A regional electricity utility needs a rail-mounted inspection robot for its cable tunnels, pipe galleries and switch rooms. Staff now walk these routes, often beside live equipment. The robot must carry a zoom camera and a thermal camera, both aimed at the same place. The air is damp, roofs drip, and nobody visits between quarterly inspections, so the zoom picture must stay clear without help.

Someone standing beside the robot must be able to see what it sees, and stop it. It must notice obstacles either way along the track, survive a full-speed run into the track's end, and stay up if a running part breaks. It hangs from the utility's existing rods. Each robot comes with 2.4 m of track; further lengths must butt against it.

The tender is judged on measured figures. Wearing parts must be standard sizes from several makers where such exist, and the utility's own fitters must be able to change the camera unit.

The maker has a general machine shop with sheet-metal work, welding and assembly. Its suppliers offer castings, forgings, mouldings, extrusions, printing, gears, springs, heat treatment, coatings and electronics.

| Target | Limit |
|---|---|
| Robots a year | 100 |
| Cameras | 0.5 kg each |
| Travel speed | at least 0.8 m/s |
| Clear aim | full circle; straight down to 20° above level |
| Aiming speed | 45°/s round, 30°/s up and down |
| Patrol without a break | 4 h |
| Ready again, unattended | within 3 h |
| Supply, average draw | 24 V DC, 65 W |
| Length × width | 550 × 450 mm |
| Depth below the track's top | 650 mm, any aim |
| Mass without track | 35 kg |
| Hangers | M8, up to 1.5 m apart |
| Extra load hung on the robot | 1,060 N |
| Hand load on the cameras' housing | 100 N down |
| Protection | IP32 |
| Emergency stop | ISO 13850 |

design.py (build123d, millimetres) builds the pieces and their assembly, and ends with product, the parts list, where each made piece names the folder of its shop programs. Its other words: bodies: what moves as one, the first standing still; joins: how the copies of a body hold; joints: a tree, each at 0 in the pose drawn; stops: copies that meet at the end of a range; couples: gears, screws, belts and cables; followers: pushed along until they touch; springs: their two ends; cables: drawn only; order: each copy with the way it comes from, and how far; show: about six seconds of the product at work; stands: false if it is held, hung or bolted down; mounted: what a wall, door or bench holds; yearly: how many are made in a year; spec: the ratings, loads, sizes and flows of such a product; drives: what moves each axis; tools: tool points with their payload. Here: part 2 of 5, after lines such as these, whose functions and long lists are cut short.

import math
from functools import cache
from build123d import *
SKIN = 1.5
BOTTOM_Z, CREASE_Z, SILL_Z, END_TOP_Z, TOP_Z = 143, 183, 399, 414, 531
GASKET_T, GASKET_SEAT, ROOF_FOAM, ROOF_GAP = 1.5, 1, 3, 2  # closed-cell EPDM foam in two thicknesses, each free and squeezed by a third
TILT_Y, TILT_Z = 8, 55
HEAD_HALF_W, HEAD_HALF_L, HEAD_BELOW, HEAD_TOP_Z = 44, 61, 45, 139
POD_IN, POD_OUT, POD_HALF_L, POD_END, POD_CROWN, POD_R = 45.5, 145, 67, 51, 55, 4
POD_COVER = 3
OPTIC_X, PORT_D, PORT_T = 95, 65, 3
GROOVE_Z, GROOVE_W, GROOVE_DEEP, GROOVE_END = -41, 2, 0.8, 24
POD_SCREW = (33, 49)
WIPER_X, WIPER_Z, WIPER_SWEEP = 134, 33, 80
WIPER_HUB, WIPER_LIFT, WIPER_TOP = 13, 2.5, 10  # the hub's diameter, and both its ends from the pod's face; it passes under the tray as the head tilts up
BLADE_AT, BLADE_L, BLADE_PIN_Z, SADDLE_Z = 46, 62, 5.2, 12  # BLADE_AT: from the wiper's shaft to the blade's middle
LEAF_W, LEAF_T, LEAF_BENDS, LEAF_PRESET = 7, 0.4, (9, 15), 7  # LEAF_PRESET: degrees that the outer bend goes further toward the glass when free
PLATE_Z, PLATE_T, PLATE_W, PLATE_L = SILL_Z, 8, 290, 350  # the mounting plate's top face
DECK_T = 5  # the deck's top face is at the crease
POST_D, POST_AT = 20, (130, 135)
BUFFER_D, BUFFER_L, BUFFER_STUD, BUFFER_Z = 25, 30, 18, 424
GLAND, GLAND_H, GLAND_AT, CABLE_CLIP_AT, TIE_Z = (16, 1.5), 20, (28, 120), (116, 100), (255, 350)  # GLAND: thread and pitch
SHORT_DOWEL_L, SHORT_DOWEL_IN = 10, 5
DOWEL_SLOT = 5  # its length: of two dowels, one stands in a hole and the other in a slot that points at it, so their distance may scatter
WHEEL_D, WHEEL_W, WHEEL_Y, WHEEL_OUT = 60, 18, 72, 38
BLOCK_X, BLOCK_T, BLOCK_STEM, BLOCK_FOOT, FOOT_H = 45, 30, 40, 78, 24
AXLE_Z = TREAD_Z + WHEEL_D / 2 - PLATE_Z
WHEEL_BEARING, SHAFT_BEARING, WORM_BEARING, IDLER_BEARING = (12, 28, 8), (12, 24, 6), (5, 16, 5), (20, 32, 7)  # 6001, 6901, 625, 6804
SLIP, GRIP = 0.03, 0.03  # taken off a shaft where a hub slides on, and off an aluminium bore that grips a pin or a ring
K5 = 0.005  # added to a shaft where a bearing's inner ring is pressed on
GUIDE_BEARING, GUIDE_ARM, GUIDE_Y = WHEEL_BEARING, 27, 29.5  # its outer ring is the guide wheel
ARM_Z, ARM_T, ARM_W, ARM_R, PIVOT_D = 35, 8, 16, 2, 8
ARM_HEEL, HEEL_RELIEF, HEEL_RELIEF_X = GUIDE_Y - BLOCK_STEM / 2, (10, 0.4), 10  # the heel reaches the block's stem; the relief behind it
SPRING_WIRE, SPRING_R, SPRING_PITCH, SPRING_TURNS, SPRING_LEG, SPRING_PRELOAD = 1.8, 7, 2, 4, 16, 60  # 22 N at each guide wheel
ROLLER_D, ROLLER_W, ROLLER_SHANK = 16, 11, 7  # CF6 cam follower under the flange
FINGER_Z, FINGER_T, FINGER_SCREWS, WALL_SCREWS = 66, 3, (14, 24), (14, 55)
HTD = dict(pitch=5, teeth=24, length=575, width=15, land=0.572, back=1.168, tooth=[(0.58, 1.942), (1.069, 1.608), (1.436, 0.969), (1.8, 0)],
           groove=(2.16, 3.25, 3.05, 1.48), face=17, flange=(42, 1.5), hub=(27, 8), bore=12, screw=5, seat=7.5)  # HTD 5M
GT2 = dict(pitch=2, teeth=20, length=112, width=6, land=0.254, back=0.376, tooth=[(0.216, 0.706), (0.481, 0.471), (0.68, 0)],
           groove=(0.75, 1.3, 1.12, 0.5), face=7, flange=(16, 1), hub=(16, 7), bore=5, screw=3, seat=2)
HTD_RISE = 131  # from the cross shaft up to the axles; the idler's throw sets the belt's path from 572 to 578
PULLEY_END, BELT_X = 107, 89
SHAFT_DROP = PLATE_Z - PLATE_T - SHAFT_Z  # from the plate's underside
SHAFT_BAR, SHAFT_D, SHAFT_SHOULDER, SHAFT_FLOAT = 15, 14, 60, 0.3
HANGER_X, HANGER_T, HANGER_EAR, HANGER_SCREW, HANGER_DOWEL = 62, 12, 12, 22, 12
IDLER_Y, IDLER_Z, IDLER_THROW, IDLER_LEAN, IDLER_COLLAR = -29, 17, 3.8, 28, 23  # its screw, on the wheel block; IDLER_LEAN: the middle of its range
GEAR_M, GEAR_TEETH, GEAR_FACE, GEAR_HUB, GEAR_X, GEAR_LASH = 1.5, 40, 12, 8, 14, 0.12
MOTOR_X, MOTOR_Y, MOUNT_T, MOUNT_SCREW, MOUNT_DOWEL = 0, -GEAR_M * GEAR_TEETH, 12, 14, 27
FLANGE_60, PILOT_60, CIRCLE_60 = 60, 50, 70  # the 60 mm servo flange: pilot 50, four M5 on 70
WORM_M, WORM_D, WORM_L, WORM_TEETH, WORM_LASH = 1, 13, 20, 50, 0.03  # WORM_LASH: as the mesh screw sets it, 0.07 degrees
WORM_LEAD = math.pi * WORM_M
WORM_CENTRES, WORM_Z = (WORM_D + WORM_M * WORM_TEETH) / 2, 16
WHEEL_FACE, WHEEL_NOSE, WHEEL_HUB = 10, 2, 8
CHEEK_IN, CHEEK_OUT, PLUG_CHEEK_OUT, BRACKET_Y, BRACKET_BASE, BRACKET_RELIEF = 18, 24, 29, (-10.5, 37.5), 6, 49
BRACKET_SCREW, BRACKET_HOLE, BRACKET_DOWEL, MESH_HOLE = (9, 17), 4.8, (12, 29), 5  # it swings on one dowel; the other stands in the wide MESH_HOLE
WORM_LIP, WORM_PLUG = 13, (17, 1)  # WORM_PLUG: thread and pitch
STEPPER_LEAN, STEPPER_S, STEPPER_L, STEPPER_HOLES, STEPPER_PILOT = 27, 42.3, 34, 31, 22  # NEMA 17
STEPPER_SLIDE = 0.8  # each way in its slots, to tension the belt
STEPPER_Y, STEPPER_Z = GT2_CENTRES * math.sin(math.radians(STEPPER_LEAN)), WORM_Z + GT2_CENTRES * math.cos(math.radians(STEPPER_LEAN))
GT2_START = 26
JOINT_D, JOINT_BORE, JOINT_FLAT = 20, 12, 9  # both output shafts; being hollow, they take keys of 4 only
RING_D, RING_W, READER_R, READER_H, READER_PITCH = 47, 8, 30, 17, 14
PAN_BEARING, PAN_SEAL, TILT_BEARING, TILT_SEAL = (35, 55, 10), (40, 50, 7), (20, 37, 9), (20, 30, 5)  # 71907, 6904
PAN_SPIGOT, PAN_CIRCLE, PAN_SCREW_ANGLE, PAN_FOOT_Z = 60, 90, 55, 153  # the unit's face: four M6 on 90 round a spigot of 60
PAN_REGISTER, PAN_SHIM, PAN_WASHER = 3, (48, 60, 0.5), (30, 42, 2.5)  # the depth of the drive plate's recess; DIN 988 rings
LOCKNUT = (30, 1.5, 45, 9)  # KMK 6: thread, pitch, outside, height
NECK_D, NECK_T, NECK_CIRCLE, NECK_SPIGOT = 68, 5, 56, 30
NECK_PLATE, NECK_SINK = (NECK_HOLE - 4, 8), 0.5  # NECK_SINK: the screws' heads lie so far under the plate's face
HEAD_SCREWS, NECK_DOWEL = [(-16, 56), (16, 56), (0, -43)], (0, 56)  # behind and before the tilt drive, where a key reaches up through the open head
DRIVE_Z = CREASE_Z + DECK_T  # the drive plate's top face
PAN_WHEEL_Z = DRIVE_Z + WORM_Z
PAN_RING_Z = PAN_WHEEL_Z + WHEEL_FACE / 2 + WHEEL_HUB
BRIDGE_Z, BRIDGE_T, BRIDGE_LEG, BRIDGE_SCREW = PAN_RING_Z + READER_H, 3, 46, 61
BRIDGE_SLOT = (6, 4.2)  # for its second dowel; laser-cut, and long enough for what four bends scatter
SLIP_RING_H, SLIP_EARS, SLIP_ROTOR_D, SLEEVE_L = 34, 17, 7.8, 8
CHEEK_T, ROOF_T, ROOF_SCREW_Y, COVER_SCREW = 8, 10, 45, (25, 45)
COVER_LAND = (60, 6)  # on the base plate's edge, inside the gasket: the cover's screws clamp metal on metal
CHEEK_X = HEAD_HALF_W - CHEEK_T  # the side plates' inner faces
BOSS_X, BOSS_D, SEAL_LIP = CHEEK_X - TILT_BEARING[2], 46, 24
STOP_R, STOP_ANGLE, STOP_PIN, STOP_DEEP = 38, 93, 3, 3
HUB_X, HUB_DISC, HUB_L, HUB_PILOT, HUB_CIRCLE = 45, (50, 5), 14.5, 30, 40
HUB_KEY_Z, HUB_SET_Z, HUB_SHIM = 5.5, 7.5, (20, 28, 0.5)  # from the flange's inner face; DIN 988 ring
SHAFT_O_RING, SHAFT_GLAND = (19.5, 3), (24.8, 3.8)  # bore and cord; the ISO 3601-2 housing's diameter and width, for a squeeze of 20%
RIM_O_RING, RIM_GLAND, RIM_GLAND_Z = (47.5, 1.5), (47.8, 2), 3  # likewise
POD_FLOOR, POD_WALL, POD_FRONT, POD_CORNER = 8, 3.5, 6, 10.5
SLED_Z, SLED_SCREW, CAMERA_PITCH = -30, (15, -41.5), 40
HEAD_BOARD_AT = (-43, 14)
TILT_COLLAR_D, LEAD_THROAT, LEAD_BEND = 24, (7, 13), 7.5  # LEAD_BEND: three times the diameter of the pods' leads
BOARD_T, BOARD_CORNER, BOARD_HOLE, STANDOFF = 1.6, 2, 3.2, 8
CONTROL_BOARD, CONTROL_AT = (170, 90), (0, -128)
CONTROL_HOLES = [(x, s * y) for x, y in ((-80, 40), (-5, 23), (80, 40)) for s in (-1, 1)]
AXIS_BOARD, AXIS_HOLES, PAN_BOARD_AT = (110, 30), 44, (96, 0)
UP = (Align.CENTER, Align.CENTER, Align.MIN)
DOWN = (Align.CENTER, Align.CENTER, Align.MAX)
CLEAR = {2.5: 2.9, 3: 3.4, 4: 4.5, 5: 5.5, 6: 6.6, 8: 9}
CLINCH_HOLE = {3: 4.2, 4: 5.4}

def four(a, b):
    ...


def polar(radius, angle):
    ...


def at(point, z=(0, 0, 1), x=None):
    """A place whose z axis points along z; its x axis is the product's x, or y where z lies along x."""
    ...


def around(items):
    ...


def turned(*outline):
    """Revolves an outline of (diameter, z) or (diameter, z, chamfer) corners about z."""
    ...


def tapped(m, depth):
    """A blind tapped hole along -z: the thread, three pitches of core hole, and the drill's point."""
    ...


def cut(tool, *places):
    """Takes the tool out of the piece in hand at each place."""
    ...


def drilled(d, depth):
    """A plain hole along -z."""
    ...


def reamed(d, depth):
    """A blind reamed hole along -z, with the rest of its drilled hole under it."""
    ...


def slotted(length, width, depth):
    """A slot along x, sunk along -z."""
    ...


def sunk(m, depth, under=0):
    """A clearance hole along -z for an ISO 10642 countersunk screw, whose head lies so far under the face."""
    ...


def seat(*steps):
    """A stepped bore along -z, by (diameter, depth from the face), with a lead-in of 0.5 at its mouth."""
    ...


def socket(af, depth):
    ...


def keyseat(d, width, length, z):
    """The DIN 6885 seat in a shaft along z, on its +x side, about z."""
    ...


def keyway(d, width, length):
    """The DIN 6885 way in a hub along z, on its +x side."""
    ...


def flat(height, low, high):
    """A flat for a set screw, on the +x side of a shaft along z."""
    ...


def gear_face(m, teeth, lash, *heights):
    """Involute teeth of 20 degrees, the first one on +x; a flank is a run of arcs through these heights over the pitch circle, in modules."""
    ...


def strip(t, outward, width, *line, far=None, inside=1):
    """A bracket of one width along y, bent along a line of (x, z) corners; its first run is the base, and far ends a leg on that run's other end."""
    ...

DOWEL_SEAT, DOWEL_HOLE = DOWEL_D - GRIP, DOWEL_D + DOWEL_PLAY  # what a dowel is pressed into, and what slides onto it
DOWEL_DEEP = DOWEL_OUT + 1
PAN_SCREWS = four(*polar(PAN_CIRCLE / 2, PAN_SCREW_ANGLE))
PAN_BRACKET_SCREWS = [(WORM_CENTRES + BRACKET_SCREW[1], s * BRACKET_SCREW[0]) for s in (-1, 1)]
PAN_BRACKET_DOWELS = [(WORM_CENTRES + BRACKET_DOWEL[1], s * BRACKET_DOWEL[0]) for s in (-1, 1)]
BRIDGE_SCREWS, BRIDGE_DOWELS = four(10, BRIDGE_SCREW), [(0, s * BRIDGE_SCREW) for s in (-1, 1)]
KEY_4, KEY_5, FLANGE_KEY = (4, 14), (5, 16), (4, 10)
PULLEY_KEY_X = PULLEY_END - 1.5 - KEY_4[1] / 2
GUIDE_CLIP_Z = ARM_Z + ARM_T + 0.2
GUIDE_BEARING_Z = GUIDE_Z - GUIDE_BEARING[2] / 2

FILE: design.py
def make_guide_post():
    """Pressed into the block's foot; its collar carries the spring, and the arm turns above."""
    press, run, top = PIVOT_D + 0.04, PIVOT_D - 0.06, GUIDE_CLIP_Z + 2.8
    return turned((0, FOOT_H - 14), (press, FOOT_H - 14, 0.6), (press, FOOT_H), (11, FOOT_H), (11, ARM_Z), (run, ARM_Z), (run, GUIDE_CLIP_Z),
                  (6, GUIDE_CLIP_Z), (6, GUIDE_CLIP_Z + 0.75), (run, GUIDE_CLIP_Z + 0.75), (run, top, 0.5), (0, top))  # DIN 6799 groove


def make_guide_arm():
    """Swings on its post, along +y. Its spring holds the heel on the block when the trolley is centred, so it only gives outward, by 1.9."""
    with BuildPart() as arm:
        with BuildSketch() as plan:
            with Locations((0, -ARM_HEEL)):
                Rectangle(ARM_W, ARM_HEEL + GUIDE_ARM, align=(Align.CENTER, Align.MIN))
            fillet(plan.vertices().group_by(Axis.Y)[0], ARM_R)
            with Locations((0, GUIDE_ARM)):
                Circle(ARM_W / 2)
        extrude(amount=ARM_T)
        d, shoulder = GUIDE_BEARING[0] - SLIP, GUIDE_BEARING_Z - ARM_Z
        top = shoulder + GUIDE_BEARING[2] - 0.3  # so the washer clamps the inner ring
        add(Pos(0, GUIDE_ARM, 0) * turned((0, 0), (15, 0), (15, shoulder), (d, shoulder), (d, top, 0.5), (0, top)))
        cut(seat((PIVOT_D, ARM_T)), (0, 0, ARM_T))
        cut(drilled(5, 20), (0, GUIDE_ARM, 20))
    return arm.part


# The guide spring's lower leg bears on the block's stem, its upper leg on the guide bearing's screw.
SPRING_REACH = GUIDE_Y - BLOCK_STEM / 2 - SPRING_WIRE / 2
SPRING_LOW = math.degrees(math.asin(SPRING_REACH / math.hypot(SPRING_R, SPRING_LEG)) - math.atan2(SPRING_R, SPRING_LEG))
SPRING_HIGH = math.degrees(math.asin((SPRING_R + 2.5 + SPRING_WIRE / 2) / GUIDE_ARM))
SPRING_WIND = 360 * SPRING_TURNS + 90 - SPRING_LOW + SPRING_HIGH
SPRING_Z = FOOT_H + SPRING_WIRE / 2 + 0.3


def spring_path(hand):
    """The wire's middle line; hand 1 for the arm that points to +y."""
    start = polar(SPRING_R, -hand * (90 + SPRING_LOW))
    coil = Edge.make_helix(SPRING_PITCH, SPRING_PITCH * SPRING_WIND / 360, SPRING_R, lefthand=hand > 0).rotate(Axis.Z, -hand * (90 + SPRING_LOW))
    low, high = [Vector((coil % t).X, (coil % t).Y).normalized() for t in (0, 1)]
    return Vector(start) - low * SPRING_LEG, coil, coil @ 1 + high * (GUIDE_ARM + 2)


def guide_spring(hand):
    # Its four coils are drawn as one ring
    first, coil, last = spring_path(hand)
    with BuildPart() as spring:
        with Locations((0, 0, -SPRING_WIRE / 2)):
            Cylinder(SPRING_R + SPRING_WIRE / 2 + 0.05, last.Z + SPRING_WIRE + 0.04, align=UP)
            Cylinder(SPRING_R - SPRING_WIRE / 2 - 0.05, last.Z + 2 * SPRING_WIRE, align=UP, mode=Mode.SUBTRACT)
        for a, b in ((coil @ 0, first), (coil @ 1, last)):
            add(Solid.make_cylinder(SPRING_WIRE / 2, (b - a).length, Plane(a + Vector(0, 0, 0.02), z_dir=b - a)))
    return spring.part


def make_guide_spring_left():
    return guide_spring(1)


def make_guide_spring_right():
    return guide_spring(-1)


def make_catch_finger():
    """Reaches over the flange beside the wheel, and takes the robot if an axle breaks. x as on the block, z away from its side."""
    reach = WHEEL_D / 2 + 9 - BLOCK_STEM / 2
    with BuildPart() as finger:
        add(strip(FINGER_T, (0, 0, -1), 14, (BLOCK_T, 0), (0, 0), (0, reach), (-23, reach)))
        cut(drilled(CLEAR[4], FINGER_T), *[(x, 0, FINGER_T) for x in FINGER_SCREWS])
    return finger.part


# ======================================================================================
# Travel drive
# ======================================================================================
GEAR_KEY_Z = (GEAR_HUB + GEAR_FACE) / 2


def make_cross_shaft():
    """Bright bar; the gear and both bearings stop on shoulders."""
    d, seat_end = SHAFT_BEARING[0], SHAFT_SHOULDER + SHAFT_BEARING[2] + 2
    end = [(d + K5, SHAFT_SHOULDER), (d + K5, seat_end), (d - SLIP, seat_end), (d - SLIP, PULLEY_END, 0.5), (0, PULLEY_END)]
    with BuildPart() as shaft:
        add(turned(*[(c[0], -c[1], *c[2:]) for c in end[::-1]], (SHAFT_BAR, -SHAFT_SHOULDER), (SHAFT_BAR, GEAR_X), (SHAFT_D - SLIP, GEAR_X), (SHAFT_D - SLIP, SHAFT_SHOULDER, 0.3), *end))
        for z in (-PULLEY_KEY_X, PULLEY_KEY_X):
            add(keyseat(d, *KEY_4, z), mode=Mode.SUBTRACT)
        add(keyseat(SHAFT_D, *KEY_5, GEAR_X + GEAR_KEY_Z), mode=Mode.SUBTRACT)
    return shaft.part


HANGER_SEAT, HANGER_LIP = SHAFT_SHOULDER + SHAFT_BEARING[2] + SHAFT_FLOAT / 2 - (HANGER_X - HANGER_T / 2), 21


def make_shaft_hanger():
    """Bearing block under the plate, on two dowels. The origin is on the shaft, x outward."""
    top, half = SHAFT_DROP, SHAFT_BEARING[1] / 2 + 4
    with BuildPart() as hanger:
        with BuildSketch(Plane.YZ) as side:
            Circle(half)
            Rectangle(2 * half - 8, top, align=(Align.CENTER, Align.MIN))
            with Locations((0, top)):
                Rectangle(2 * HANGER_SCREW + 12, HANGER_EAR, align=(Align.CENTER, Align.MAX))
            fillet([v for v in side.vertices() if abs(abs(v.X) - half + 4) < 0.01], 4.5)
        extrude(amount=HANGER_T / 2, both=True)
        cut(seat((SHAFT_BEARING[1], HANGER_SEAT), (HANGER_LIP, HANGER_T)), at((-HANGER_T / 2, 0, 0), (-1, 0, 0)))
        cut(drilled(CLEAR[6], HANGER_EAR), *[(0, s * HANGER_SCREW, top) for s in (-1, 1)])
        cut(reamed(DOWEL_HOLE, DOWEL_DEEP), (0, -HANGER_DOWEL, top))
        cut(slotted(DOWEL_SLOT, DOWEL_HOLE, DOWEL_DEEP), at((0, HANGER_DOWEL, top), x=(0, 1, 0)))
    return hanger.part


HOLES_60 = [polar(CIRCLE_60 / 2, 45 + 90 * k) for k in range(4)]


def make_motor_mount():
    """Takes the reducer's pilot, and two dowels set the gears' centres; z along the motor, y up."""
    top = SHAFT_DROP
    with BuildPart() as mount:
        with BuildSketch() as plate:
            with Locations((0, top)):
                Rectangle(66, top + 33, align=(Align.CENTER, Align.MAX))
            fillet(plate.vertices().group_by(Axis.Y)[0], 8)
            with Locations(*HOLES_60):
                Circle(CLEAR[5] / 2, mode=Mode.SUBTRACT)
        extrude(amount=MOUNT_T)
        cut(seat((PILOT_60, MOUNT_T)), at((0, 0, 0), (0, 0, -1)))
        cut(tapped(6, 10), *[at((s * MOUNT_SCREW, top, MOUNT_T / 2), (0, 1, 0)) for s in (-1, 1)])
        cut(reamed(DOWEL_HOLE, DOWEL_DEEP), at((MOUNT_DOWEL, top, MOUNT_T / 2), (0, 1, 0)))
        cut(slotted(DOWEL_SLOT, DOWEL_HOLE, DOWEL_DEEP), at((-MOUNT_DOWEL, top, MOUNT_T / 2), (0, 1, 0)))
    return mount.part


def make_spur_gear():
    with BuildPart() as gear:
        extrude(Pos(0, 0, GEAR_HUB) * gear_face(GEAR_M, GEAR_TEETH, GEAR_LASH), amount=GEAR_FACE, dir=(0, 0, 1))
        Cylinder(14, GEAR_HUB, align=UP)
        cut(seat((SHAFT_D, GEAR_HUB + GEAR_FACE)), at((0, 0, 0), (0, 0, -1)))
        add(keyway(SHAFT_D, KEY_5[0], GEAR_HUB + GEAR_FACE), mode=Mode.SUBTRACT)
        cut(drilled(4, 14), at((14, 0, GEAR_HUB / 2), (1, 0, 0)))
    return gear.part


IDLER_START = BELT_X - IDLER_BEARING[2] - BLOCK_X - BLOCK_T - SKIN


def make_belt_eccentric():
    """Carries two bearings against the belt's back: turned by a pin in its collar, then clamped on the channel wall by its screw."""
    d, end = IDLER_BEARING[0] - SLIP / 3, IDLER_START + 2 * IDLER_BEARING[2]
    with BuildPart() as eccentric:
        add(turned((0, 0), (IDLER_COLLAR, 0), (IDLER_COLLAR, IDLER_START), (d, IDLER_START), (d, end, 0.4), (0, end)))
        cut(drilled(5.2, end), (0, -IDLER_THROW, end))
        cut(drilled(3, 6), at((0, IDLER_COLLAR / 2, IDLER_START / 2), (0, 1, 0)))
    return eccentric.part


# ======================================================================================
# Worm drive, the same for pan and tilt
# ======================================================================================
STEPPER_SCREWS, STEPPER_HOLE = four(STEPPER_HOLES / 2, STEPPER_HOLES / 2), STEPPER_PILOT + 0.1
WORM_NECK, WORM_SEAT, WORM_END = 8.4, CHEEK_IN + WORM_BEARING[2], GT2_START + 15  # WORM_SEAT: the bearings' outer faces
WORM_ROOT_GAP = WORM_LEAD / 2 - 2.5 * WORM_M * math.tan(math.radians(20))


def make_worm_bracket():
    """The worm slides in with its bearings, up to a lip in the tall cheek, which also carries the stepper in slots.

    The bracket swings on one dowel; the mesh screw bears on the other and sets the backlash, and two screws then clamp it.
    """
    low, high = BRACKET_Y
    with BuildPart() as bracket:
        with BuildSketch(Plane.XZ.offset(-high)):
            tall, short = STEPPER_Z + 21, WORM_Z - low
            Polygon((-PLUG_CHEEK_OUT, 0), (CHEEK_OUT, 0), (CHEEK_OUT, tall), (CHEEK_IN, tall), (CHEEK_IN, BRACKET_BASE), (-CHEEK_IN, BRACKET_BASE), (-CHEEK_IN, short), (-PLUG_CHEEK_OUT, short), align=None)
        extrude(amount=high - low)
        cut(drilled(BRACKET_RELIEF, BRACKET_BASE), (0, -WORM_CENTRES, BRACKET_BASE))  # clears the output's boss or locknut
        cut(drilled(BRACKET_HOLE, BRACKET_BASE), *[(s * BRACKET_SCREW[0], BRACKET_SCREW[1], BRACKET_BASE) for s in (-1, 1)])
        for s, d in ((-1, DOWEL_HOLE), (1, MESH_HOLE)):
            cut(drilled(d, BRACKET_BASE), (s * BRACKET_DOWEL[0], BRACKET_DOWEL[1], BRACKET_BASE))
        cut(drilled(3, high - BRACKET_DOWEL[1]), at((BRACKET_DOWEL[0], high, BRACKET_BASE / 2), (0, 1, 0)))
        cut(seat((WORM_PLUG[0], PLUG_CHEEK_OUT - WORM_SEAT), (WORM_BEARING[1], PLUG_CHEEK_OUT + WORM_SEAT), (WORM_LIP, PLUG_CHEEK_OUT + CHEEK_OUT)), at((-PLUG_CHEEK_OUT, 0, WORM_Z), (-1, 0, 0)))
        with BuildSketch(Plane(at((CHEEK_OUT, STEPPER_Y, STEPPER_Z), (1, 0, 0)))):
            for places, d in (([(0, 0)], STEPPER_HOLE), (STEPPER_SCREWS, CLEAR[3])):
                with Locations(*places):
                    SlotCenterToCenter(2 * STEPPER_SLIDE, d, rotation=90 - STEPPER_LEAN)
        extrude(amount=CHEEK_IN - CHEEK_OUT, mode=Mode.SUBTRACT)
    return bracket.part


PLUG_NOSE, PLUG_SOCKET = 1.5, 10


def make_worm_plug():
    """Presses on the outer ring of the worm's last bearing until the end float is gone; z = 0 is that ring's face."""
    length, nose = PLUG_CHEEK_OUT - WORM_SEAT, WORM_BEARING[1] - 0.4
    with BuildPart() as plug:
        add(turned((0, 0), (nose, 0), (nose, PLUG_NOSE - 0.7), (WORM_PLUG[0], PLUG_NOSE), (WORM_PLUG[0], length), (0, length)))
        cut(socket(PLUG_SOCKET, length), (0, 0, length))
    return plug.part


def make_worm():
    """Single start, right hand, case-hardened and polished; it runs in tacky gear grease. A groove's middle lies on +x at z = 0."""
    d, outside, root = WORM_BEARING[0], WORM_D + 2 * WORM_M, WORM_D / 2 - 1.25 * WORM_M
    half = [(outside, WORM_L / 2), (WORM_NECK, WORM_L / 2), (WORM_NECK, CHEEK_IN), (d + K5, CHEEK_IN)]
    rise = 2.5 * WORM_M
    spread = WORM_ROOT_GAP / 2 + rise * math.tan(math.radians(20))
    section = Face(Wire.make_polygon([(root, 0, -WORM_ROOT_GAP / 2), (root + rise, 0, -spread), (root + rise, 0, spread), (root, 0, WORM_ROOT_GAP / 2)]))
    groove = Solid.sweep(section, Wire([Edge.make_helix(WORM_LEAD, WORM_LEAD, WORM_D / 2)]), is_frenet=True)
    with BuildPart() as worm:
        add(turned((0, -WORM_SEAT), (d + K5, -WORM_SEAT, 0.4), *[(a, -z) for a, z in half[::-1]], *half, (d + K5, WORM_SEAT), (d - 0.02, WORM_SEAT), (d - 0.02, WORM_END, 0.4), (0, WORM_END)))
        cut(groove, *[(0, 0, k * WORM_LEAD) for k in range(-4, 4)])
        add(flat(GT2["seat"], GT2_START + 0.5, GT2_START + 7), mode=Mode.SUBTRACT)
    return worm.part


WORM_KEY_Z = (WHEEL_HUB - WHEEL_NOSE) / 2


# ======================================================================================
# Pan unit
# ======================================================================================
PAN_TOP_Z = CREASE_Z + PAN_REGISTER - PAN_SHIM[2]  # the upper bearing's face; the housing's rim and the spindle's seat end 0.5 under it
PAN_SEAT_Z = PAN_TOP_Z - 2 * PAN_BEARING[2]
NECK_SCREWS = [polar(NECK_CIRCLE / 2, 45 + 90 * k) for k in range(4)]
NECK_Z, SPINDLE_TOP = HEAD_TOP_Z + NECK_PLATE[1], PAN_RING_Z + RING_W + 3.5  # NECK_Z: the underside of the spindle's flange


def make_pan_housing():
    """Hangs under the deck, and its spigot centres the drive plate; lip, seal seat and bearing seat are bored from above."""
    under, seal, rim = CREASE_Z - DECK_T, PAN_SEAT_Z - PAN_SEAL[2] - 1, PAN_TOP_Z - 0.5
    with BuildPart() as housing:
        add(turned((44, PAN_FOOT_Z), (64, PAN_FOOT_Z, 0.5), (64, under - 10), (104, under - 10), (104, under), (PAN_SPIGOT - SLIP, under), (PAN_SPIGOT - SLIP, rim, 0.5),
                   (PAN_BEARING[1], rim, 0.5), (PAN_BEARING[1], PAN_SEAT_Z), (PAN_SEAL[1], PAN_SEAT_Z, 0.5), (PAN_SEAL[1], seal), (44, seal)))
        cut(drilled(6, 10), *[(x, y, under) for x, y in PAN_SCREWS])
    return housing.part


def make_pan_spindle():
    """Hollow: spigot for the head, flange for the neck plate, seal track, bearing seat, M30 x 1.5 for the locknut, and the seat of wheel and encoder."""
    low, neck, wheel, clip = HEAD_TOP_Z - 4, NECK_Z + NECK_T, PAN_WHEEL_Z - WHEEL_FACE / 2 - WHEEL_NOSE, PAN_RING_Z + RING_W
    d, step = JOINT_D - SLIP / 3, PAN_TOP_Z - 0.5
    with BuildPart() as spindle:
        add(turned((JOINT_BORE, low, 1), (NECK_SPIGOT - 0.05, low, 0.5), (NECK_SPIGOT - 0.05, NECK_Z), (NECK_D, NECK_Z), (NECK_D, neck), (PAN_SEAL[0], neck), (PAN_SEAL[0], PAN_SEAT_Z, 0.8),
                   (PAN_BEARING[0], PAN_SEAT_Z), (PAN_BEARING[0], step, 0.5), (LOCKNUT[0], step), (LOCKNUT[0], wheel, 1), (d, wheel), (d, clip), (19, clip), (19, clip + 1.3), (d, clip + 1.3),
                   (d, SPINDLE_TOP, 0.5), (JOINT_BORE, SPINDLE_TOP, 0.5)))  # DIN 471 groove
        cut(drilled(5, NECK_T), *[(x, y, neck) for x, y in NECK_SCREWS])
        add(Rot(0, 0, 180) * flat(JOINT_FLAT, PAN_RING_Z - WHEEL_HUB, PAN_RING_Z), mode=Mode.SUBTRACT)
        add(keyseat(JOINT_D, *KEY_4, PAN_WHEEL_Z + WORM_KEY_Z), mode=Mode.SUBTRACT)
    return spindle.part


def make_neck_plate():
    """Stays on the spindle. The head hangs under it by three screws from inside, and comes off with the pan axis untouched; spigot and dowel keep the encoder's zero."""
    d, t = NECK_PLATE
    with BuildPart() as plate:
        with BuildSketch():
            Circle(d / 2)
            for places, hole in ((HEAD_SCREWS, 5), ([NECK_DOWEL], DOWEL_SEAT)):
                with Locations(*places):
                    Circle(hole / 2, mode=Mode.SUBTRACT)
        extrude(amount=t)
        cut(seat((NECK_SPIGOT, t)), (0, 0, t))
        cut(sunk(5, t, NECK_SINK), *[at((x, y, 0), (0, 0, -1)) for x, y in NECK_SCREWS])
    return plate.part


def make_drive_plate():
    """Lands on the deck alone. Its recess fits the housing's spigot, and clamps the outer rings through a shim that is picked 0.05 over the gap."""
    with BuildPart() as plate:
        with BuildSketch():
            with Locations((14, 0)):
                RectangleRounded(116, 2 * BRIDGE_SCREW + 16, 10)
            for places, d in (([(0, 0)], PAN_BEARING[1] - 5), (PAN_SCREWS, CLEAR[6]), (PAN_BRACKET_SCREWS + BRIDGE_SCREWS, 4), (PAN_BRACKET_DOWELS + BRIDGE_DOWELS, DOWEL_SEAT)):
                with Locations(*places):
                    Circle(d / 2, mode=Mode.SUBTRACT)
        extrude(amount=DECK_T)
        cut(seat((PAN_SPIGOT, PAN_REGISTER)), at((0, 0, 0), (0, 0, -1)))
    return plate.part

def make_slip_ring_bridge():
    """A hat over the spindle, along x, on two dowels: the slip ring stands on it and the encoder's reader hangs under it."""
    top, foot = BRIDGE_Z - DRIVE_Z, BRIDGE_SCREW + 7
    with BuildPart() as bridge:
        add(strip(BRIDGE_T, (0, 0, -1), 36, (-foot, 0), (3 - BRIDGE_LEG, 0), (3 - BRIDGE_LEG, top), (BRIDGE_LEG - 3, top), (BRIDGE_LEG - 3, 0), (foot, 0)))
        cut(drilled(CLEAR[4] + 0.3, BRIDGE_T), *[(y, x, BRIDGE_T) for x, y in BRIDGE_SCREWS])
        cut(drilled(DOWEL_HOLE, BRIDGE_T), (BRIDGE_SCREW, 0, BRIDGE_T))  # on the reader's side: it sets the air gap
        cut(slotted(*BRIDGE_SLOT, BRIDGE_T), (-BRIDGE_SCREW, 0, BRIDGE_T))
        cut(drilled(15, BRIDGE_T), (0, 0, top + BRIDGE_T))
        cut(drilled(3, BRIDGE_T), *[(x, y, top + BRIDGE_T) for s in (-1, 1) for x, y in ((s * SLIP_EARS, 0), (READER_R, s * READER_PITCH / 2))])
    return bridge.part


# ======================================================================================
# Head centre; the origin of its pieces is on the tilt axis, in the middle
# ======================================================================================
ROOF_Z = HEAD_TOP_Z - TILT_Z
CHEEK_HALF_L, CHEEK_LOW = HEAD_HALF_L - SKIN - GASKET_SEAT, SKIN - HEAD_BELOW
TILT_WHEEL_X = WORM_Z - CHEEK_X
HUB_SCREWS = [polar(HUB_CIRCLE / 2, 45 + 90 * k) for k in range(4)]
HUB_SET_X, HUB_CLIP_X = HUB_X + HUB_SET_Z, HUB_X + HUB_L + HUB_SHIM[2]
TILT_COLLAR, TILT_WINDOW = (TILT_WHEEL_X + WHEEL_FACE / 2 + WHEEL_HUB + 0.2, BOSS_X - RING_W), (20, 10)  # 0.2 short: the wheel is slid up to its bearing, which sets the end float
TILT_FLATS = (-HUB_SET_X, TILT_WHEEL_X + (WHEEL_FACE + WHEEL_HUB) / 2, HUB_SET_X)
TILT_KEYS = [(KEY_4, TILT_WHEEL_X + WORM_KEY_Z), *[(FLANGE_KEY, s * (HUB_X + HUB_KEY_Z)) for s in (-1, 1)]]
HEAD_STANDOFFS = [(HEAD_BOARD_AT[0], HEAD_BOARD_AT[1] + s * AXIS_HOLES) for s in (-1, 1)]
ROOF_SCREWS = [(s * (CHEEK_X + CHEEK_T / 2), k * ROOF_SCREW_Y) for s in (-1, 1) for k in (-1, 0, 1)]


def head_cover_screws(out):
    """Two in front and two behind, into the base plate's lands, then four from below, into the side plates; out: from the frame's faces."""
    return [at((x, y, ROOF_Z - ROOF_T + COVER_LAND[1] / 2), (0, math.copysign(1, y), 0)) for x, y in four(COVER_SCREW[0], CHEEK_HALF_L + GASKET_SEAT + out)] + [
        at((x, y, CHEEK_LOW - out), (0, 0, -1)) for x, y in four(CHEEK_X + CHEEK_T / 2, COVER_SCREW[1])]


def make_head_base_plate():
    with BuildPart() as plate:
        with Locations((0, 0, ROOF_Z)):
            Box(2 * HEAD_HALF_W, 2 * CHEEK_HALF_L, ROOF_T, align=DOWN)
        with BuildSketch(Plane.XY.offset(ROOF_Z - ROOF_T)):
            Polygon((-CHEEK_X, CHEEK_HALF_L), (CHEEK_X, CHEEK_HALF_L), (COVER_LAND[0] / 2, CHEEK_HALF_L + GASKET_SEAT), (-COVER_LAND[0] / 2, CHEEK_HALF_L + GASKET_SEAT), align=None)
            mirror(about=Plane.XZ)
        extrude(amount=COVER_LAND[1])
        cut(seat((NECK_SPIGOT, ROOF_T)), (0, -TILT_Y, ROOF_Z))
        for places, d in ((HEAD_SCREWS, CLEAR[5]), ([NECK_DOWEL], DOWEL_HOLE)):
            cut(drilled(d, ROOF_T), *[(x, y - TILT_Y, ROOF_Z) for x, y in places])
        cut(sunk(3, ROOF_T), *[(x, y, ROOF_Z) for x, y in ROOF_SCREWS])
        cut(tapped(3, 8), *head_cover_screws(0)[:4])
    return plate.part


def head_side_plate():
    """Stands on the right; the left one is turned round. Bearing and seal are seated from inside."""
    top = ROOF_Z - ROOF_T
    with BuildPart() as plate:
        with BuildSketch(Plane.YZ.offset(CHEEK_X)) as side:
            with Locations((0, top)):
                Rectangle(2 * CHEEK_HALF_L, top - CHEEK_LOW, align=(Align.CENTER, Align.MAX))
            fillet(side.vertices().group_by(Axis.Y)[0], 2 * SKIN)
        extrude(amount=CHEEK_T)
        with Locations(at((BOSS_X, 0, 0), (1, 0, 0))):
            Cylinder(BOSS_D / 2, TILT_BEARING[2], align=UP)
        cut(seat((TILT_BEARING[1] - GRIP, TILT_BEARING[2]), (TILT_SEAL[1], TILT_BEARING[2] + 1 + TILT_SEAL[2]), (SEAL_LIP, HEAD_HALF_W - BOSS_X)), at((BOSS_X, 0, 0), (-1, 0, 0)))
        with BuildSketch(Plane.YZ.offset(HEAD_HALF_W)):  # the stop pin's groove
            SlotArc(Edge.make_three_point_arc(*[polar(STOP_R, a - 90) for a in (-STOP_ANGLE, 0, STOP_ANGLE)]), STOP_PIN + 2)
        extrude(amount=-STOP_DEEP, mode=Mode.SUBTRACT)
        cut(tapped(3, 11), *[(x, y, top) for x, y in ROOF_SCREWS if x > 0])
        cut(tapped(3, 6), *[place for place in head_cover_screws(0)[4:] if place.position.X > 0])
    return plate.part


def make_head_side_plate_right():
    """Carries the board and the encoder's reader."""
    with BuildPart() as plate:
        add(head_side_plate())
        cut(drilled(3, CHEEK_T), *[at((HEAD_HALF_W, y, z), (1, 0, 0)) for y, z in HEAD_STANDOFFS + [(s * READER_PITCH / 2, -READER_R) for s in (-1, 1)]])
    return plate.part


def make_head_side_plate_left():
    """Carries the worm bracket."""
    with BuildPart() as plate:
        add(head_side_plate())
        cut(drilled(4, CHEEK_T), *[at((HEAD_HALF_W, s * BRACKET_SCREW[0], WORM_CENTRES + BRACKET_SCREW[1]), (1, 0, 0)) for s in (-1, 1)])
        cut(reamed(DOWEL_SEAT, SHORT_DOWEL_IN), *[at((CHEEK_X, s * BRACKET_DOWEL[0], WORM_CENTRES + BRACKET_DOWEL[1]), (-1, 0, 0)) for s in (-1, 1)])
    return plate.part


def make_head_cover():
    """The front or back of the centre housing, with half of its bottom; x along the optical axis."""
    with BuildPart() as cover:
        add(strip(SKIN, (0, 0, -1), 2 * HEAD_HALF_W, (0.1, -HEAD_BELOW), (HEAD_HALF_L, -HEAD_BELOW), (HEAD_HALF_L, ROOF_Z)))  # the seam underneath drains the housing
        cut(drilled(CLEAR[3] + 0.2, SKIN), *[Rot(0, 0, 90) * place for place in head_cover_screws(SKIN) if place.position.Y < 0])
    return cover.part


def make_head_gasket():
    """Bonded inside a cover; it bears on the edges of the base plate and of both side plates."""
    low, on_foot = CHEEK_LOW + 2 * SKIN, (Align.CENTER, Align.MIN)
    with BuildPart() as gasket:
        with BuildSketch() as frame:
            with Locations((0, low)):
                Rectangle(2 * HEAD_HALF_W, ROOF_Z - low, align=on_foot)
                Rectangle(2 * CHEEK_X, ROOF_Z - ROOF_T + COVER_LAND[1] + 0.5 - low, align=on_foot, mode=Mode.SUBTRACT)
            fillet(frame.vertices(), 0.5)
        extrude(amount=-GASKET_T)
    return gasket.part


def make_tilt_shaft():
    """Hollow, with keys on top, and flats and a window for the pods' leads below; z along the tilt axis, y up."""
    (wheel, ring), clip = TILT_COLLAR, HUB_CLIP_X
    d = JOINT_D - SLIP / 3
    tail = [(d, clip), (19, clip), (19, clip + 1.3), (d, clip + 1.3), (d, clip + 3.5, 0.6), (JOINT_BORE, clip + 3.5, 1)]  # DIN 471 groove
    with BuildPart() as shaft:
        add(turned(*[(c[0], -c[1], *c[2:]) for c in tail[::-1]], (d, wheel), (TILT_COLLAR_D, wheel), (TILT_COLLAR_D, ring), (d, ring), *tail))
        with BuildSketch(Plane.XZ):
            with Locations((0, (wheel + ring) / 2)):
                SlotOverall(*TILT_WINDOW, rotation=90)
        extrude(amount=15, mode=Mode.SUBTRACT)
        for key, z in TILT_KEYS:
            add(Rot(0, 0, 90) * keyseat(JOINT_D, *key, z), mode=Mode.SUBTRACT)
        for z in TILT_FLATS:
            add(Rot(0, 0, -90) * flat(JOINT_FLAT, z - 3, z + 3), mode=Mode.SUBTRACT)
    return shaft.part


def make_lead_guide():
    """Lines the tilt shaft's window; the leads roll on its bell mouth, and silicone in its throat grips them and seals the pods."""
    (across, along), (length, width), collar = LEAD_THROAT, TILT_WINDOW, TILT_COLLAR_D / 2
    half, on_mouth = across / 2 + LEAD_BEND, (Align.CENTER, Align.MIN)
    with BuildPart() as guide:
        with BuildSketch() as saddle:
            with Locations((0, -collar - LEAD_BEND)):
                Rectangle(2 * half + 4, LEAD_BEND + 4, align=on_mouth)
            fillet(saddle.vertices(), 1.5)
            Circle(collar + 0.05, mode=Mode.SUBTRACT)
        extrude(amount=length / 2, both=True)
        with BuildSketch(Plane.XZ.offset(JOINT_BORE / 2)):
            SlotOverall(length - 0.4, width - 0.4, rotation=90)
        extrude(amount=collar)
        with BuildSketch():
            with Locations((0, -collar - LEAD_BEND)):
                Rectangle(2 * half, LEAD_BEND, align=on_mouth)
                Rectangle(across, collar + LEAD_BEND, align=on_mouth)
            with Locations((-half, -collar), (half, -collar)):
                Circle(LEAD_BEND, mode=Mode.SUBTRACT)
        extrude(amount=along / 2, both=True, mode=Mode.SUBTRACT)
    return guide.part


def make_tilt_flange():
    """An O-ring in its rim seals it in the pod. Another seals it on the shaft, in a counterbore that is wider than the keyway, under the circlip's shim."""
    (d, t), (gland, deep), (root, wide) = HUB_DISC, SHAFT_GLAND, RIM_GLAND
    groove = [(d, RIM_GLAND_Z - wide / 2), (root, RIM_GLAND_Z - wide / 2), (root, RIM_GLAND_Z + wide / 2), (d, RIM_GLAND_Z + wide / 2)]
    with BuildPart() as flange:
        add(turned((JOINT_D, 0), (d, 0), *groove, (d, t), (HUB_PILOT - 0.05, t), (HUB_PILOT - 0.05, HUB_L, 0.5), (gland, HUB_L, 0.5), (gland, HUB_L - deep), (JOINT_D, HUB_L - deep)))
        cut(drilled(4, t), *[(x, y, t) for x, y in HUB_SCREWS])
        add(keyway(JOINT_D, FLANGE_KEY[0], HUB_L), mode=Mode.SUBTRACT)
        cut(drilled(4, HUB_PILOT / 2), at((-HUB_PILOT / 2, 0, HUB_SET_Z), (-1, 0, 0)))
    return flange.part


# ======================================================================================
# Pods; the origin of their pieces is on the tilt axis, in the head's middle
# ======================================================================================
POD_RIM = POD_OUT - POD_COVER
GASKET_LAND = 6
PORT_SEAT, PORT_CLEAR, HUB_RECESS = PORT_D + 0.4, PORT_D - 6, (HUB_DISC[0] + 0.2, HUB_X + HUB_DISC[1] - POD_IN)
WIPER_HOLE, WIPER_NOOK = 8.2, (3.5, 17)


def pod_outline(inset=0):
    """A pod seen from the side: flat ends, crowned top and bottom."""
    y, end, crown = POD_HALF_L - inset, POD_END - inset, POD_CROWN - inset
    with BuildSketch() as outline:
        with BuildLine():
            for s in (-1, 1):
                ThreePointArc((-y, s * end), (0, s * crown), (y, s * end))
                Line((s * y, -end), (s * y, end))
        make_face()
        fillet(outline.vertices(), POD_R - inset)
    return outline.sketch


def pod_room(corner=POD_CORNER):
    """The hollow, with a pad at each of the cover's screws."""
    front, back, y, pad = POD_FRONT - POD_HALF_L, POD_HALF_L - POD_WALL, POD_SCREW[0], POD_SCREW[1] - 5.5
    roof = [(back, POD_END - POD_WALL), (y + 12, POD_END - POD_WALL), (y + 4, pad), (y - 4, pad), (y - 16, POD_CROWN - POD_WALL - 0.5)]
    roof += [(front if a == back else -a, b) for a, b in roof[::-1]]
    with BuildSketch() as room:
        Polygon(*roof, *[(a, -b) for a, b in roof[::-1]], align=None)
        fillet([v for v in room.vertices() if front + 1 < v.X < back - 1], POD_CORNER)
        fillet([v for v in room.vertices() if v.X > back - 1 or v.X < front + 1 and v.Y < 0], POD_CORNER)
        fillet([v for v in room.vertices() if v.X < front + 1 and v.Y > POD_END - POD_WALL - 1], corner)
    return room.sketch


def pod_body():
    """The right pod: a tub that is open to the outside and bolted to the tilt flange through its floor."""
    with BuildPart() as pod:
        with BuildSketch(Plane.YZ.offset(POD_IN)):
            add(pod_outline())
        extrude(amount=POD_RIM - POD_IN)
        with BuildSketch(Plane.YZ.offset(POD_IN + POD_FLOOR)):
            add(pod_room())
        extrude(amount=POD_OUT, mode=Mode.SUBTRACT)
        cut(seat((PORT_SEAT, PORT_T), (PORT_CLEAR, POD_FRONT + 2)), at((OPTIC_X, -POD_HALF_L, 0), (0, -1, 0)))
        with Locations((0, -POD_HALF_L, GROOVE_Z)):
            Box(2 * POD_OUT, 2 * GROOVE_DEEP, GROOVE_W, mode=Mode.SUBTRACT)
        inner = at((POD_IN, 0, 0), (-1, 0, 0))
        cut(seat(HUB_RECESS, (HUB_PILOT, POD_FLOOR)), inner)
        cut(drilled(CLEAR[4], POD_FLOOR), *[inner * Pos(a, b) for a, b in HUB_SCREWS])
        cut(drilled(STOP_PIN - GRIP, POD_FLOOR), at((POD_IN, 0, -STOP_R), (-1, 0, 0)))
        cut(drilled(3, POD_FLOOR), *[at((POD_IN, s * SLED_SCREW[0], SLED_SCREW[1]), (-1, 0, 0)) for s in (-1, 1)])
        cut(tapped(3, 8), *[at((POD_RIM, y, z), (1, 0, 0)) for y, z in four(*POD_SCREW)])
    return pod.part


def make_camera_pod():
    with BuildPart() as pod:
        add(pod_body())
        with BuildSketch(Plane.YZ.offset(POD_RIM)):  # a squarer corner behind the wiper, for its drive
            add(pod_room(WIPER_NOOK[0]))
        extrude(amount=-WIPER_NOOK[1], mode=Mode.SUBTRACT)
        cut(drilled(WIPER_HOLE, POD_FRONT), at((WIPER_X, -POD_HALF_L, WIPER_Z), (0, -1, 0)))
    return pod.part


def make_thermal_pod():
    with BuildPart() as pod:
        add(mirror(pod_body(), Plane.YZ, mode=Mode.PRIVATE))
    return pod.part


def gasket_seat(play=0):
    """Inside the cover's rim, and inside a land at each screw: the screws clamp metal on metal, and lie outside the seal."""
    with BuildSketch() as bed:
        add(pod_outline(1 + play))
        for y, z in four(*POD_SCREW):
            SlotCenterPoint((y, z + math.copysign(GASKET_LAND, z)), (y, z), GASKET_LAND + 2 * play, mode=Mode.SUBTRACT)
        fillet([v for v in bed.vertices() if abs(abs(v.X) - POD_SCREW[0]) < GASKET_LAND and abs(v.Y) > POD_SCREW[1] + 1], 2.6 - play)
    return bed.sketch


def make_pod_cover_right():
    with BuildPart() as cover:
        with BuildSketch(Plane.YZ.offset(POD_RIM)):
            add(pod_outline())
        extrude(amount=POD_COVER)
        with BuildSketch(Plane.YZ.offset(POD_RIM)):
            add(gasket_seat())
        extrude(amount=GASKET_SEAT, mode=Mode.SUBTRACT)
        with BuildSketch(Plane.YZ.offset(POD_OUT)):
            SlotCenterPoint((-POD_HALF_L, GROOVE_Z), (GROOVE_END, GROOVE_Z), GROOVE_W)
        extrude(amount=-GROOVE_DEEP, mode=Mode.SUBTRACT)
        cut(sunk(3, POD_COVER), *[at((POD_OUT, y, z), (1, 0, 0)) for y, z in four(*POD_SCREW)])
    return cover.part


def make_pod_cover_left():
    with BuildPart() as cover:
        add(mirror(make_pod_cover_right(), Plane.YZ, mode=Mode.PRIVATE))
    return cover.part


def make_pod_gasket():
    """Closed-cell EPDM foam, squeezed by a third."""
    with BuildPart() as gasket:
        with BuildSketch():
            add(gasket_seat(0.2))
            add(pod_room(), mode=Mode.SUBTRACT)
        extrude(amount=GASKET_T)
    return gasket.part


def make_camera_sled():
    wall = POD_IN + POD_FLOOR
    with BuildPart() as sled:
        add(strip(2, (0, 0, 1), CAMERA_PITCH + 8, (OPTIC_X + 22, SLED_Z), (wall, SLED_Z), (wall, SLED_SCREW[1] - 4.5)))
        cut(drilled(CLEAR[3], 2), *[place for s in (-1, 1) for place in ((OPTIC_X, s * CAMERA_PITCH / 2, SLED_Z), at((wall, s * SLED_SCREW[0], SLED_SCREW[1]), (-1, 0, 0)))])
    return sled.part


WIPER_SHAFT, WIPER_FLAT, WIPER_GRIP, WIPER_THREAD = 5, 2, 5.5, (2.5, 6)  # WIPER_GRIP: its length in the hub; WIPER_THREAD: in its end
LEAF_Z = WIPER_TOP - 0.6  # the floor of the arm's slot
WIPER_SET_Z = WIPER_LIFT + WIPER_GRIP / 2


def make_wiper_hub():
    """Set on the shaft's flat; the slot across its face, along y, drives the arm, and one screw clamps both on the shaft's end. z = 0 is the pod's face."""
    with BuildPart() as hub:
        add(turned((0, WIPER_LIFT), (WIPER_HUB, WIPER_LIFT, 0.5), (WIPER_HUB, WIPER_TOP, 0.5), (0, WIPER_TOP)))
        with Locations((0, 0, LEAF_Z)):
            Box(LEAF_W + 0.05, 2 * WIPER_HUB, 2, align=UP, mode=Mode.SUBTRACT)
        cut(drilled(WIPER_SHAFT, WIPER_GRIP), at((0, 0, WIPER_LIFT), (0, 0, -1)))
        cut(drilled(CLEAR[2.5], LEAF_Z - WIPER_LIFT), (0, 0, LEAF_Z))
        cut(drilled(3, WIPER_HUB / 2), at((WIPER_HUB / 2, 0, WIPER_SET_Z), (1, 0, 0)))
    return hub.part


def make_wiper_arm():
    """A cranked leaf spring along x; z = 0 is the pod's face. Free, its end stands 3.8 nearer the glass: 1 N on the blade's middle, 16 N a metre of lip."""
    with BuildPart() as arm:
        add(strip(LEAF_T, (0, 0, -1), LEAF_W, (-5, LEAF_Z), (LEAF_BENDS[0], LEAF_Z), (LEAF_BENDS[1], SADDLE_Z), (BLADE_AT + 5, SADDLE_Z), inside=4))
        cut(drilled(2.7, LEAF_T), (0, 0, LEAF_Z + LEAF_T), (BLADE_AT, 0, SADDLE_Z + LEAF_T))
    return arm.part


# ======================================================================================
# Boards
# ======================================================================================
def board(size, holes):
    with BuildPart() as bare:
        with BuildSketch():
            RectangleRounded(*size, BOARD_CORNER)
            with Locations(*holes):
                Circle(BOARD_HOLE / 2, mode=Mode.SUBTRACT)
        extrude(amount=BOARD_T)
    return bare.part


def make_control_board():
    return board(CONTROL_BOARD, CONTROL_HOLES)


def make_axis_board():
    return board(AXIS_BOARD, [(-AXIS_HOLES, 0), (AXIS_HOLES, 0)])


# ======================================================================================
# Bought parts, to their catalogue sizes
# ======================================================================================
@cache
def make_screw(standard, m, length):
    """ISO 4762 cap, ISO 7380 button, ISO 10642 countersunk or ISO 4026 set screw."""
    cap, (dome, rise) = {2.5: 4.5, 3: 5.5, 4: 7, 5: 8.5, 6: 10}[m], {2.5: (4.7, 1.4), 3: (5.7, 1.65), 4: (7.6, 2.2), 5: (9.5, 2.75), 6: (10.5, 3.3)}[m]
    head, top, key = {"ISO4762": ([(m, 0), (cap, 0), (cap, m, m / 10)], m, 0.8 * m), "ISO7380": ([(m, 0), (dome, 0), (dome, rise / 6), (0.85 * dome, 0.6 * rise), (0.5 * dome, rise)], rise, 0.6 * m),
                      "ISO10642": ([(m, -0.62 * m), (2.24 * m, 0)], 0, 0.6 * m), "ISO4026": ([(m, 0)], 0, m / 2)}[standard]
    with BuildPart() as screw:
        add(turned((0, -length), (m, -length, m / 9), *head, (0, top)))
        cut(socket(key, 0.45 * m), (0, 0, top))
    return screw.part


def make_nut(m, af, height, flange=0):
    with BuildPart() as nut:
        add(Pos(0, 0, height) * socket(af, height))
        if flange:
            Cylinder(flange / 2, 0.8, align=UP)
        cut(drilled(m, height), (0, 0, height))
    return nut.part


def make_ring(bore, outside, width):
    return turned((bore, 0), (outside, 0), (outside, width), (bore, width))


def make_o_ring(bore, cord):
    with BuildPart() as ring:
        Torus((bore + cord) / 2, cord / 2)
    return ring.part


def make_port():
    """A pod's round window."""
    return turned((0, 0), (PORT_D, 0), (PORT_D, PORT_T, 0.3), (0, PORT_T))


def make_clinch_nut(m):
    outside, height = {3: (6.3, 1.5), 4: (7.9, 2)}[m]
    return turned((m, -0.9), (CLINCH_HOLE[m], -0.9), (CLINCH_HOLE[m], 0), (outside, 0), (outside, height), (m, height))


def make_weld_stud():
    return turned((0, 0), (5.5, 0), (5.5, 1), (4, 1), (4, 10, 0.4), (0, 10))


def make_dowel(d, length):
    return turned((0, 0), (d, 0, d / 10), (d, length, d / 10), (0, length))


def make_standoff():
    with BuildPart() as standoff:
        add(turned((3, 0), (6.5, 0, 0.44), (6.5, STANDOFF, 0.44), (3, STANDOFF), (3, 2), (0, 2), (0, -6), (3, -6, 0.3), (3, -0.75), (2.35, -0.75), (2.35, 0)))
        add(Pos(0, 0, STANDOFF) * Rot(0, 0, 30) * socket(5.5, STANDOFF + 6), mode=Mode.INTERSECT)
    return standoff.part


def make_key(width, length):
    """DIN 6885 A, lying on z = 0, along x."""
    with BuildPart() as key:
        with BuildSketch():
            SlotOverall(length, width)
        extrude(amount=width)
        chamfer([edge for face in key.faces().filter_by(Plane.XY) for edge in face.edges()], 0.06 * width)
    return key.part


def make_e_clip(groove, outside, gap):
    """DIN 6799, open toward -y."""
    with BuildPart() as clip:
        add(make_ring(groove, outside, 0.7))
        Box(gap, outside, 3, align=(Align.CENTER, Align.MAX, Align.CENTER), mode=Mode.SUBTRACT)
    return clip.part


CIRCLIP_12, CIRCLIP_20, CIRCLIP_28 = (11.5, 1, 3.3, 1.8, 1.7, 3.3), (19, 1.2, 4, 2.6, 2, 3.6), (29.4, 1.2, 4.8, 2.9, 2, 5.4)  # groove, thickness, lug, back, plier hole, gap


def make_shaft_circlip(groove, t, lug, back, hole, gap):
    """DIN 471, sprung into its groove."""
    inner, across = groove / 2, gap / 2 + hole
    with BuildPart() as ring:
        with BuildSketch() as plan:
            with Locations((0, 0.2 * back)):
                Circle(inner + 0.8 * back)
            with Locations((-across, -0.6 * inner), (across, -0.6 * inner)):
                Rectangle(2 * hole, inner + lug, align=(Align.CENTER, Align.MAX))
            Circle(inner + lug, mode=Mode.INTERSECT)
            Circle(inner, mode=Mode.SUBTRACT)
            Rectangle(gap, inner + 2 * lug, align=(Align.CENTER, Align.MAX), mode=Mode.SUBTRACT)
            fillet(plan.vertices(), 0.15 * back)
            with Locations(*[(s * across, -math.sqrt((inner + lug - hole) ** 2 - across**2)) for s in (-1, 1)]):
                Circle(hole / 2, mode=Mode.SUBTRACT)
        extrude(amount=t)
    return ring.part


def make_bore_circlip(groove, t, lug, back, hole, gap):
    """DIN 472, sprung into its groove."""
    outer, across = groove / 2, gap / 2 + hole
    turn = math.asin(across / (outer - lug + hole))
    with BuildPart() as ring:
        with BuildSketch() as plan:
            Circle(outer + back)
            with Locations((0, -0.2 * back)):
                Circle(outer - 0.8 * back, mode=Mode.SUBTRACT)
            with Locations(Rot(0, 0, math.degrees(turn)) * Pos(-gap / 4, -outer)):
                Rectangle(2 * hole + gap / 2, 2 * lug)
            mirror(about=Plane.YZ)
            Circle(outer, mode=Mode.INTERSECT)
            Rectangle(gap, 2 * outer, align=(Align.CENTER, Align.MAX), mode=Mode.SUBTRACT)
            fillet(plan.vertices(), 0.2 * back)
            with Locations(*[(s * across, -across / math.tan(turn)) for s in (-1, 1)]):
                Circle(hole / 2, mode=Mode.SUBTRACT)
        extrude(amount=t)
    return ring.part


def make_inner_ring(d, outside, width):
    land = d + 0.32 * (outside - d)
    return turned((d, 0, 0.3), (land, 0), (land, width), (d, width, 0.3))


def make_outer_ring(d, outside, width):
    """With its seals, which lie a little below its faces."""
    bore, land = d + 0.32 * (outside - d) + 0.2, outside - 0.28 * (outside - d)
    return turned((bore, 0.3), (land, 0.3), (land, 0), (outside, 0, 0.3), (outside, width, 0.3), (land, width), (land, width - 0.3), (bore, width - 0.3))


def make_lip_seal(d, outside, width):
    """The air side lies on z = 0."""
    # Its rubber case is 0.2 larger than the bore that it is pressed into, and is drawn at the bore's size
    return turned((d + 2, 0), (outside, 0, 0.4), (outside, width, 0.4), (outside - 2.5, width), (outside - 2.5, 1.5), (d + 3.5, 1.5), (d + 3.5, width - 0.3), (d + 1.5, width - 0.3), (d - 0.1, 0.7 * width))


def make_locknut():
    thread, _, outside, height = LOCKNUT
    with BuildPart() as nut:
        add(turned((thread, 0), (38, 0), (outside, 2), (outside, height, 0.5), (thread, height)))
        with PolarLocations(outside / 2, 4):
            Box(4, 5, 3 * height, mode=Mode.SUBTRACT)
    return nut.part


def make_block(*size):
    with BuildPart() as block:
        Box(*size, align=UP)
    return block.part


def make_disc(d, t):
    return turned((0, 0), (d, 0), (d, t), (0, t))


def make_cable_gland():
    """Its insert is drawn shut on one lead of 3; z = 0 is the mounting plate's top face."""
    with BuildPart() as gland:
        add(turned((9, -PLATE_T), (GLAND[0], -PLATE_T, 0.8), (GLAND[0], 6), (19, 6), (19, GLAND_H, 3), (3, GLAND_H), (3, 8), (9, 8)))
        with BuildSketch():
            RegularPolygon(10, 6, major_radius=False)
            Circle(4.5, mode=Mode.SUBTRACT)
        extrude(amount=4)
    return gland.part


def make_cable_clip():
    """Its base sticks to z = 0; the leads pass along y."""
    with BuildPart() as clip:
        Box(19, 19, 1.5, align=UP)
        Box(13, 6, 6.5, align=UP)
        with Locations((0, 0, 1.5)):
            Box(10, 6, 3.5, align=UP, mode=Mode.SUBTRACT)
    return clip.part


def make_cable_tie():
    """Round a frame post, and three leads on its -x side."""
    r = POST_D / 2
    with BuildPart() as tie:
        for by, mode in ((1.1, Mode.ADD), (0, Mode.SUBTRACT)):
            with BuildSketch():
                Circle(r + by)
                with Locations((-r, 0)):
                    RectangleRounded(6.4 + 2 * by, 10 + 2 * by, 1.5 + by)
            extrude(amount=1.8, both=True, mode=mode)
        with Locations((r + 2.5, 0, 0)):
            Box(4, 6, 6)
    return tie.part


def make_roller_stud():
    with BuildPart() as stud:
        add(turned((0, -16), (6, -16, 0.5), (6, 0), (11, 0), (11, 0.8), (9, 0.8), (9, ROLLER_W + 1.2), (11, ROLLER_W + 1.2), (11, ROLLER_W + 2), (0, ROLLER_W + 2)))
        cut(socket(3, 3), (0, 0, ROLLER_W + 2))
    return stud.part


def make_roller_ring():
    return turned((9.1, 1), (ROLLER_D, 1, 0.3), (ROLLER_D, ROLLER_W + 1, 0.3), (9.1, ROLLER_W + 1))


def make_buffer():
    return turned((0, -BUFFER_STUD), (6, -BUFFER_STUD, 0.5), (6, 0), (BUFFER_D, 0), (BUFFER_D, BUFFER_L, 2), (0, BUFFER_L))


def make_pulley(kind, flanged=True):
    """With its hub on z = 0; its set screw points along x."""
    (depth, mouth, floor, corner), (hub, hub_l), (flange, flange_t) = kind["groove"], kind["hub"], kind["flange"]
    tip = kind["teeth"] * kind["pitch"] / (2 * math.pi) - kind["land"]
    with BuildSketch() as groove:
        Polygon((0.3, mouth / 2), (-depth, floor / 2), (-depth, -floor / 2), (0.3, -mouth / 2), align=None)
        fillet(groove.vertices().sort_by(Axis.X)[:2], corner)
    with BuildPart() as pulley:
        Cylinder(hub / 2, hub_l, align=UP)
        with Locations((0, 0, hub_l), (0, 0, hub_l + flange_t + kind["face"])):
            Cylinder((flange if flanged else hub) / 2, flange_t, align=UP)
        with BuildSketch(Plane.XY.offset(hub_l + flange_t)):
            Circle(tip)
            with PolarLocations(tip, kind["teeth"]):
                add(groove.sketch, mode=Mode.SUBTRACT)
        extrude(amount=kind["face"])
        Cylinder(kind["bore"] / 2, 100, mode=Mode.SUBTRACT)
        if kind is HTD:
            add(keyway(kind["bore"], KEY_4[0], 50), mode=Mode.SUBTRACT)
        cut(drilled(kind["screw"], hub / 2), at((hub / 2, 0, hub_l / 2), (1, 0, 0)))
    return pulley.part


def belt_legs(kind, *pulleys, idler=None):
    """Clockwise along the pitch line, round equal pulleys (x, y) and past an idler (x, y, diameter) on the belt's back.

    Each leg: its length, a wheel's centre and radius, its heading, and whether it wraps that wheel or leaves it.
    """
    wheels = [(Vector(place), kind["teeth"] * kind["pitch"] / math.tau) for place in pulleys] + ([(Vector(idler[:2]), -idler[2] / 2 - kind["back"])] if idler else [])
    headings = [math.atan2((b - a).Y, (b - a).X) - math.asin((ra - rb) / (b - a).length) for (a, ra), (b, rb) in around(wheels)]
    legs = []
    for ((a, ra), (b, rb)), (heading, onward) in zip(around(wheels), around(headings)):
        wrap = math.copysign(1, rb) * (heading - onward) % math.tau
        legs += [(math.sqrt((b - a).length ** 2 - (ra - rb) ** 2), a, ra, heading, False), (wrap * abs(rb), b, rb, heading, True)]
    return legs


def make_belt(kind, legs, phase):
    """phase moves its teeth, in pitches."""
    total, count = sum(leg[0] for leg in legs), kind["length"] // kind["pitch"]

    def on(leg, s, h):
        _, centre, radius, heading, wraps = leg
        heading -= wraps * s / radius
        return centre + Vector(0 if wraps else s, radius + h).rotate(Axis.Z, math.degrees(heading))

    def point(s, h):
        s %= total
        for leg in legs:
            if s <= leg[0] + 1e-9:
                return on(leg, s, h)
            s -= leg[0]

    flank = [(u, -kind["land"] - depth) for u, depth in kind["tooth"]]
    tooth = [(-u, h) for u, h in flank[::-1]] + flank
    with BuildPart() as belt:
        with BuildSketch():
            with BuildLine():
                for leg in legs:
                    start, middle, end = [on(leg, t * leg[0], kind["back"]) for t in (0, 0.5, 1)]
                    add(Edge.make_three_point_arc(start, middle, end) if leg[-1] else Edge.make_line(start, end))
            make_face()
            Polygon(*[point((k + phase) * total / count + u, h) for k in range(count) for u, h in tooth][::-1], align=None, mode=Mode.SUBTRACT)
        extrude(amount=kind["width"] / 2, both=True)
    return belt.part


# Each side's belt runs from the cross shaft round both axles and back past its idler.
IDLER_OFFSET = polar(IDLER_THROW, 90 - IDLER_LEAN)
HTD_LEGS = belt_legs(HTD, (0, 0), (-WHEEL_Y, HTD_RISE), (WHEEL_Y, HTD_RISE), idler=(WHEEL_Y + IDLER_Y + IDLER_OFFSET[0], HTD_RISE - AXLE_Z + IDLER_Z + IDLER_OFFSET[1], IDLER_BEARING[1]))
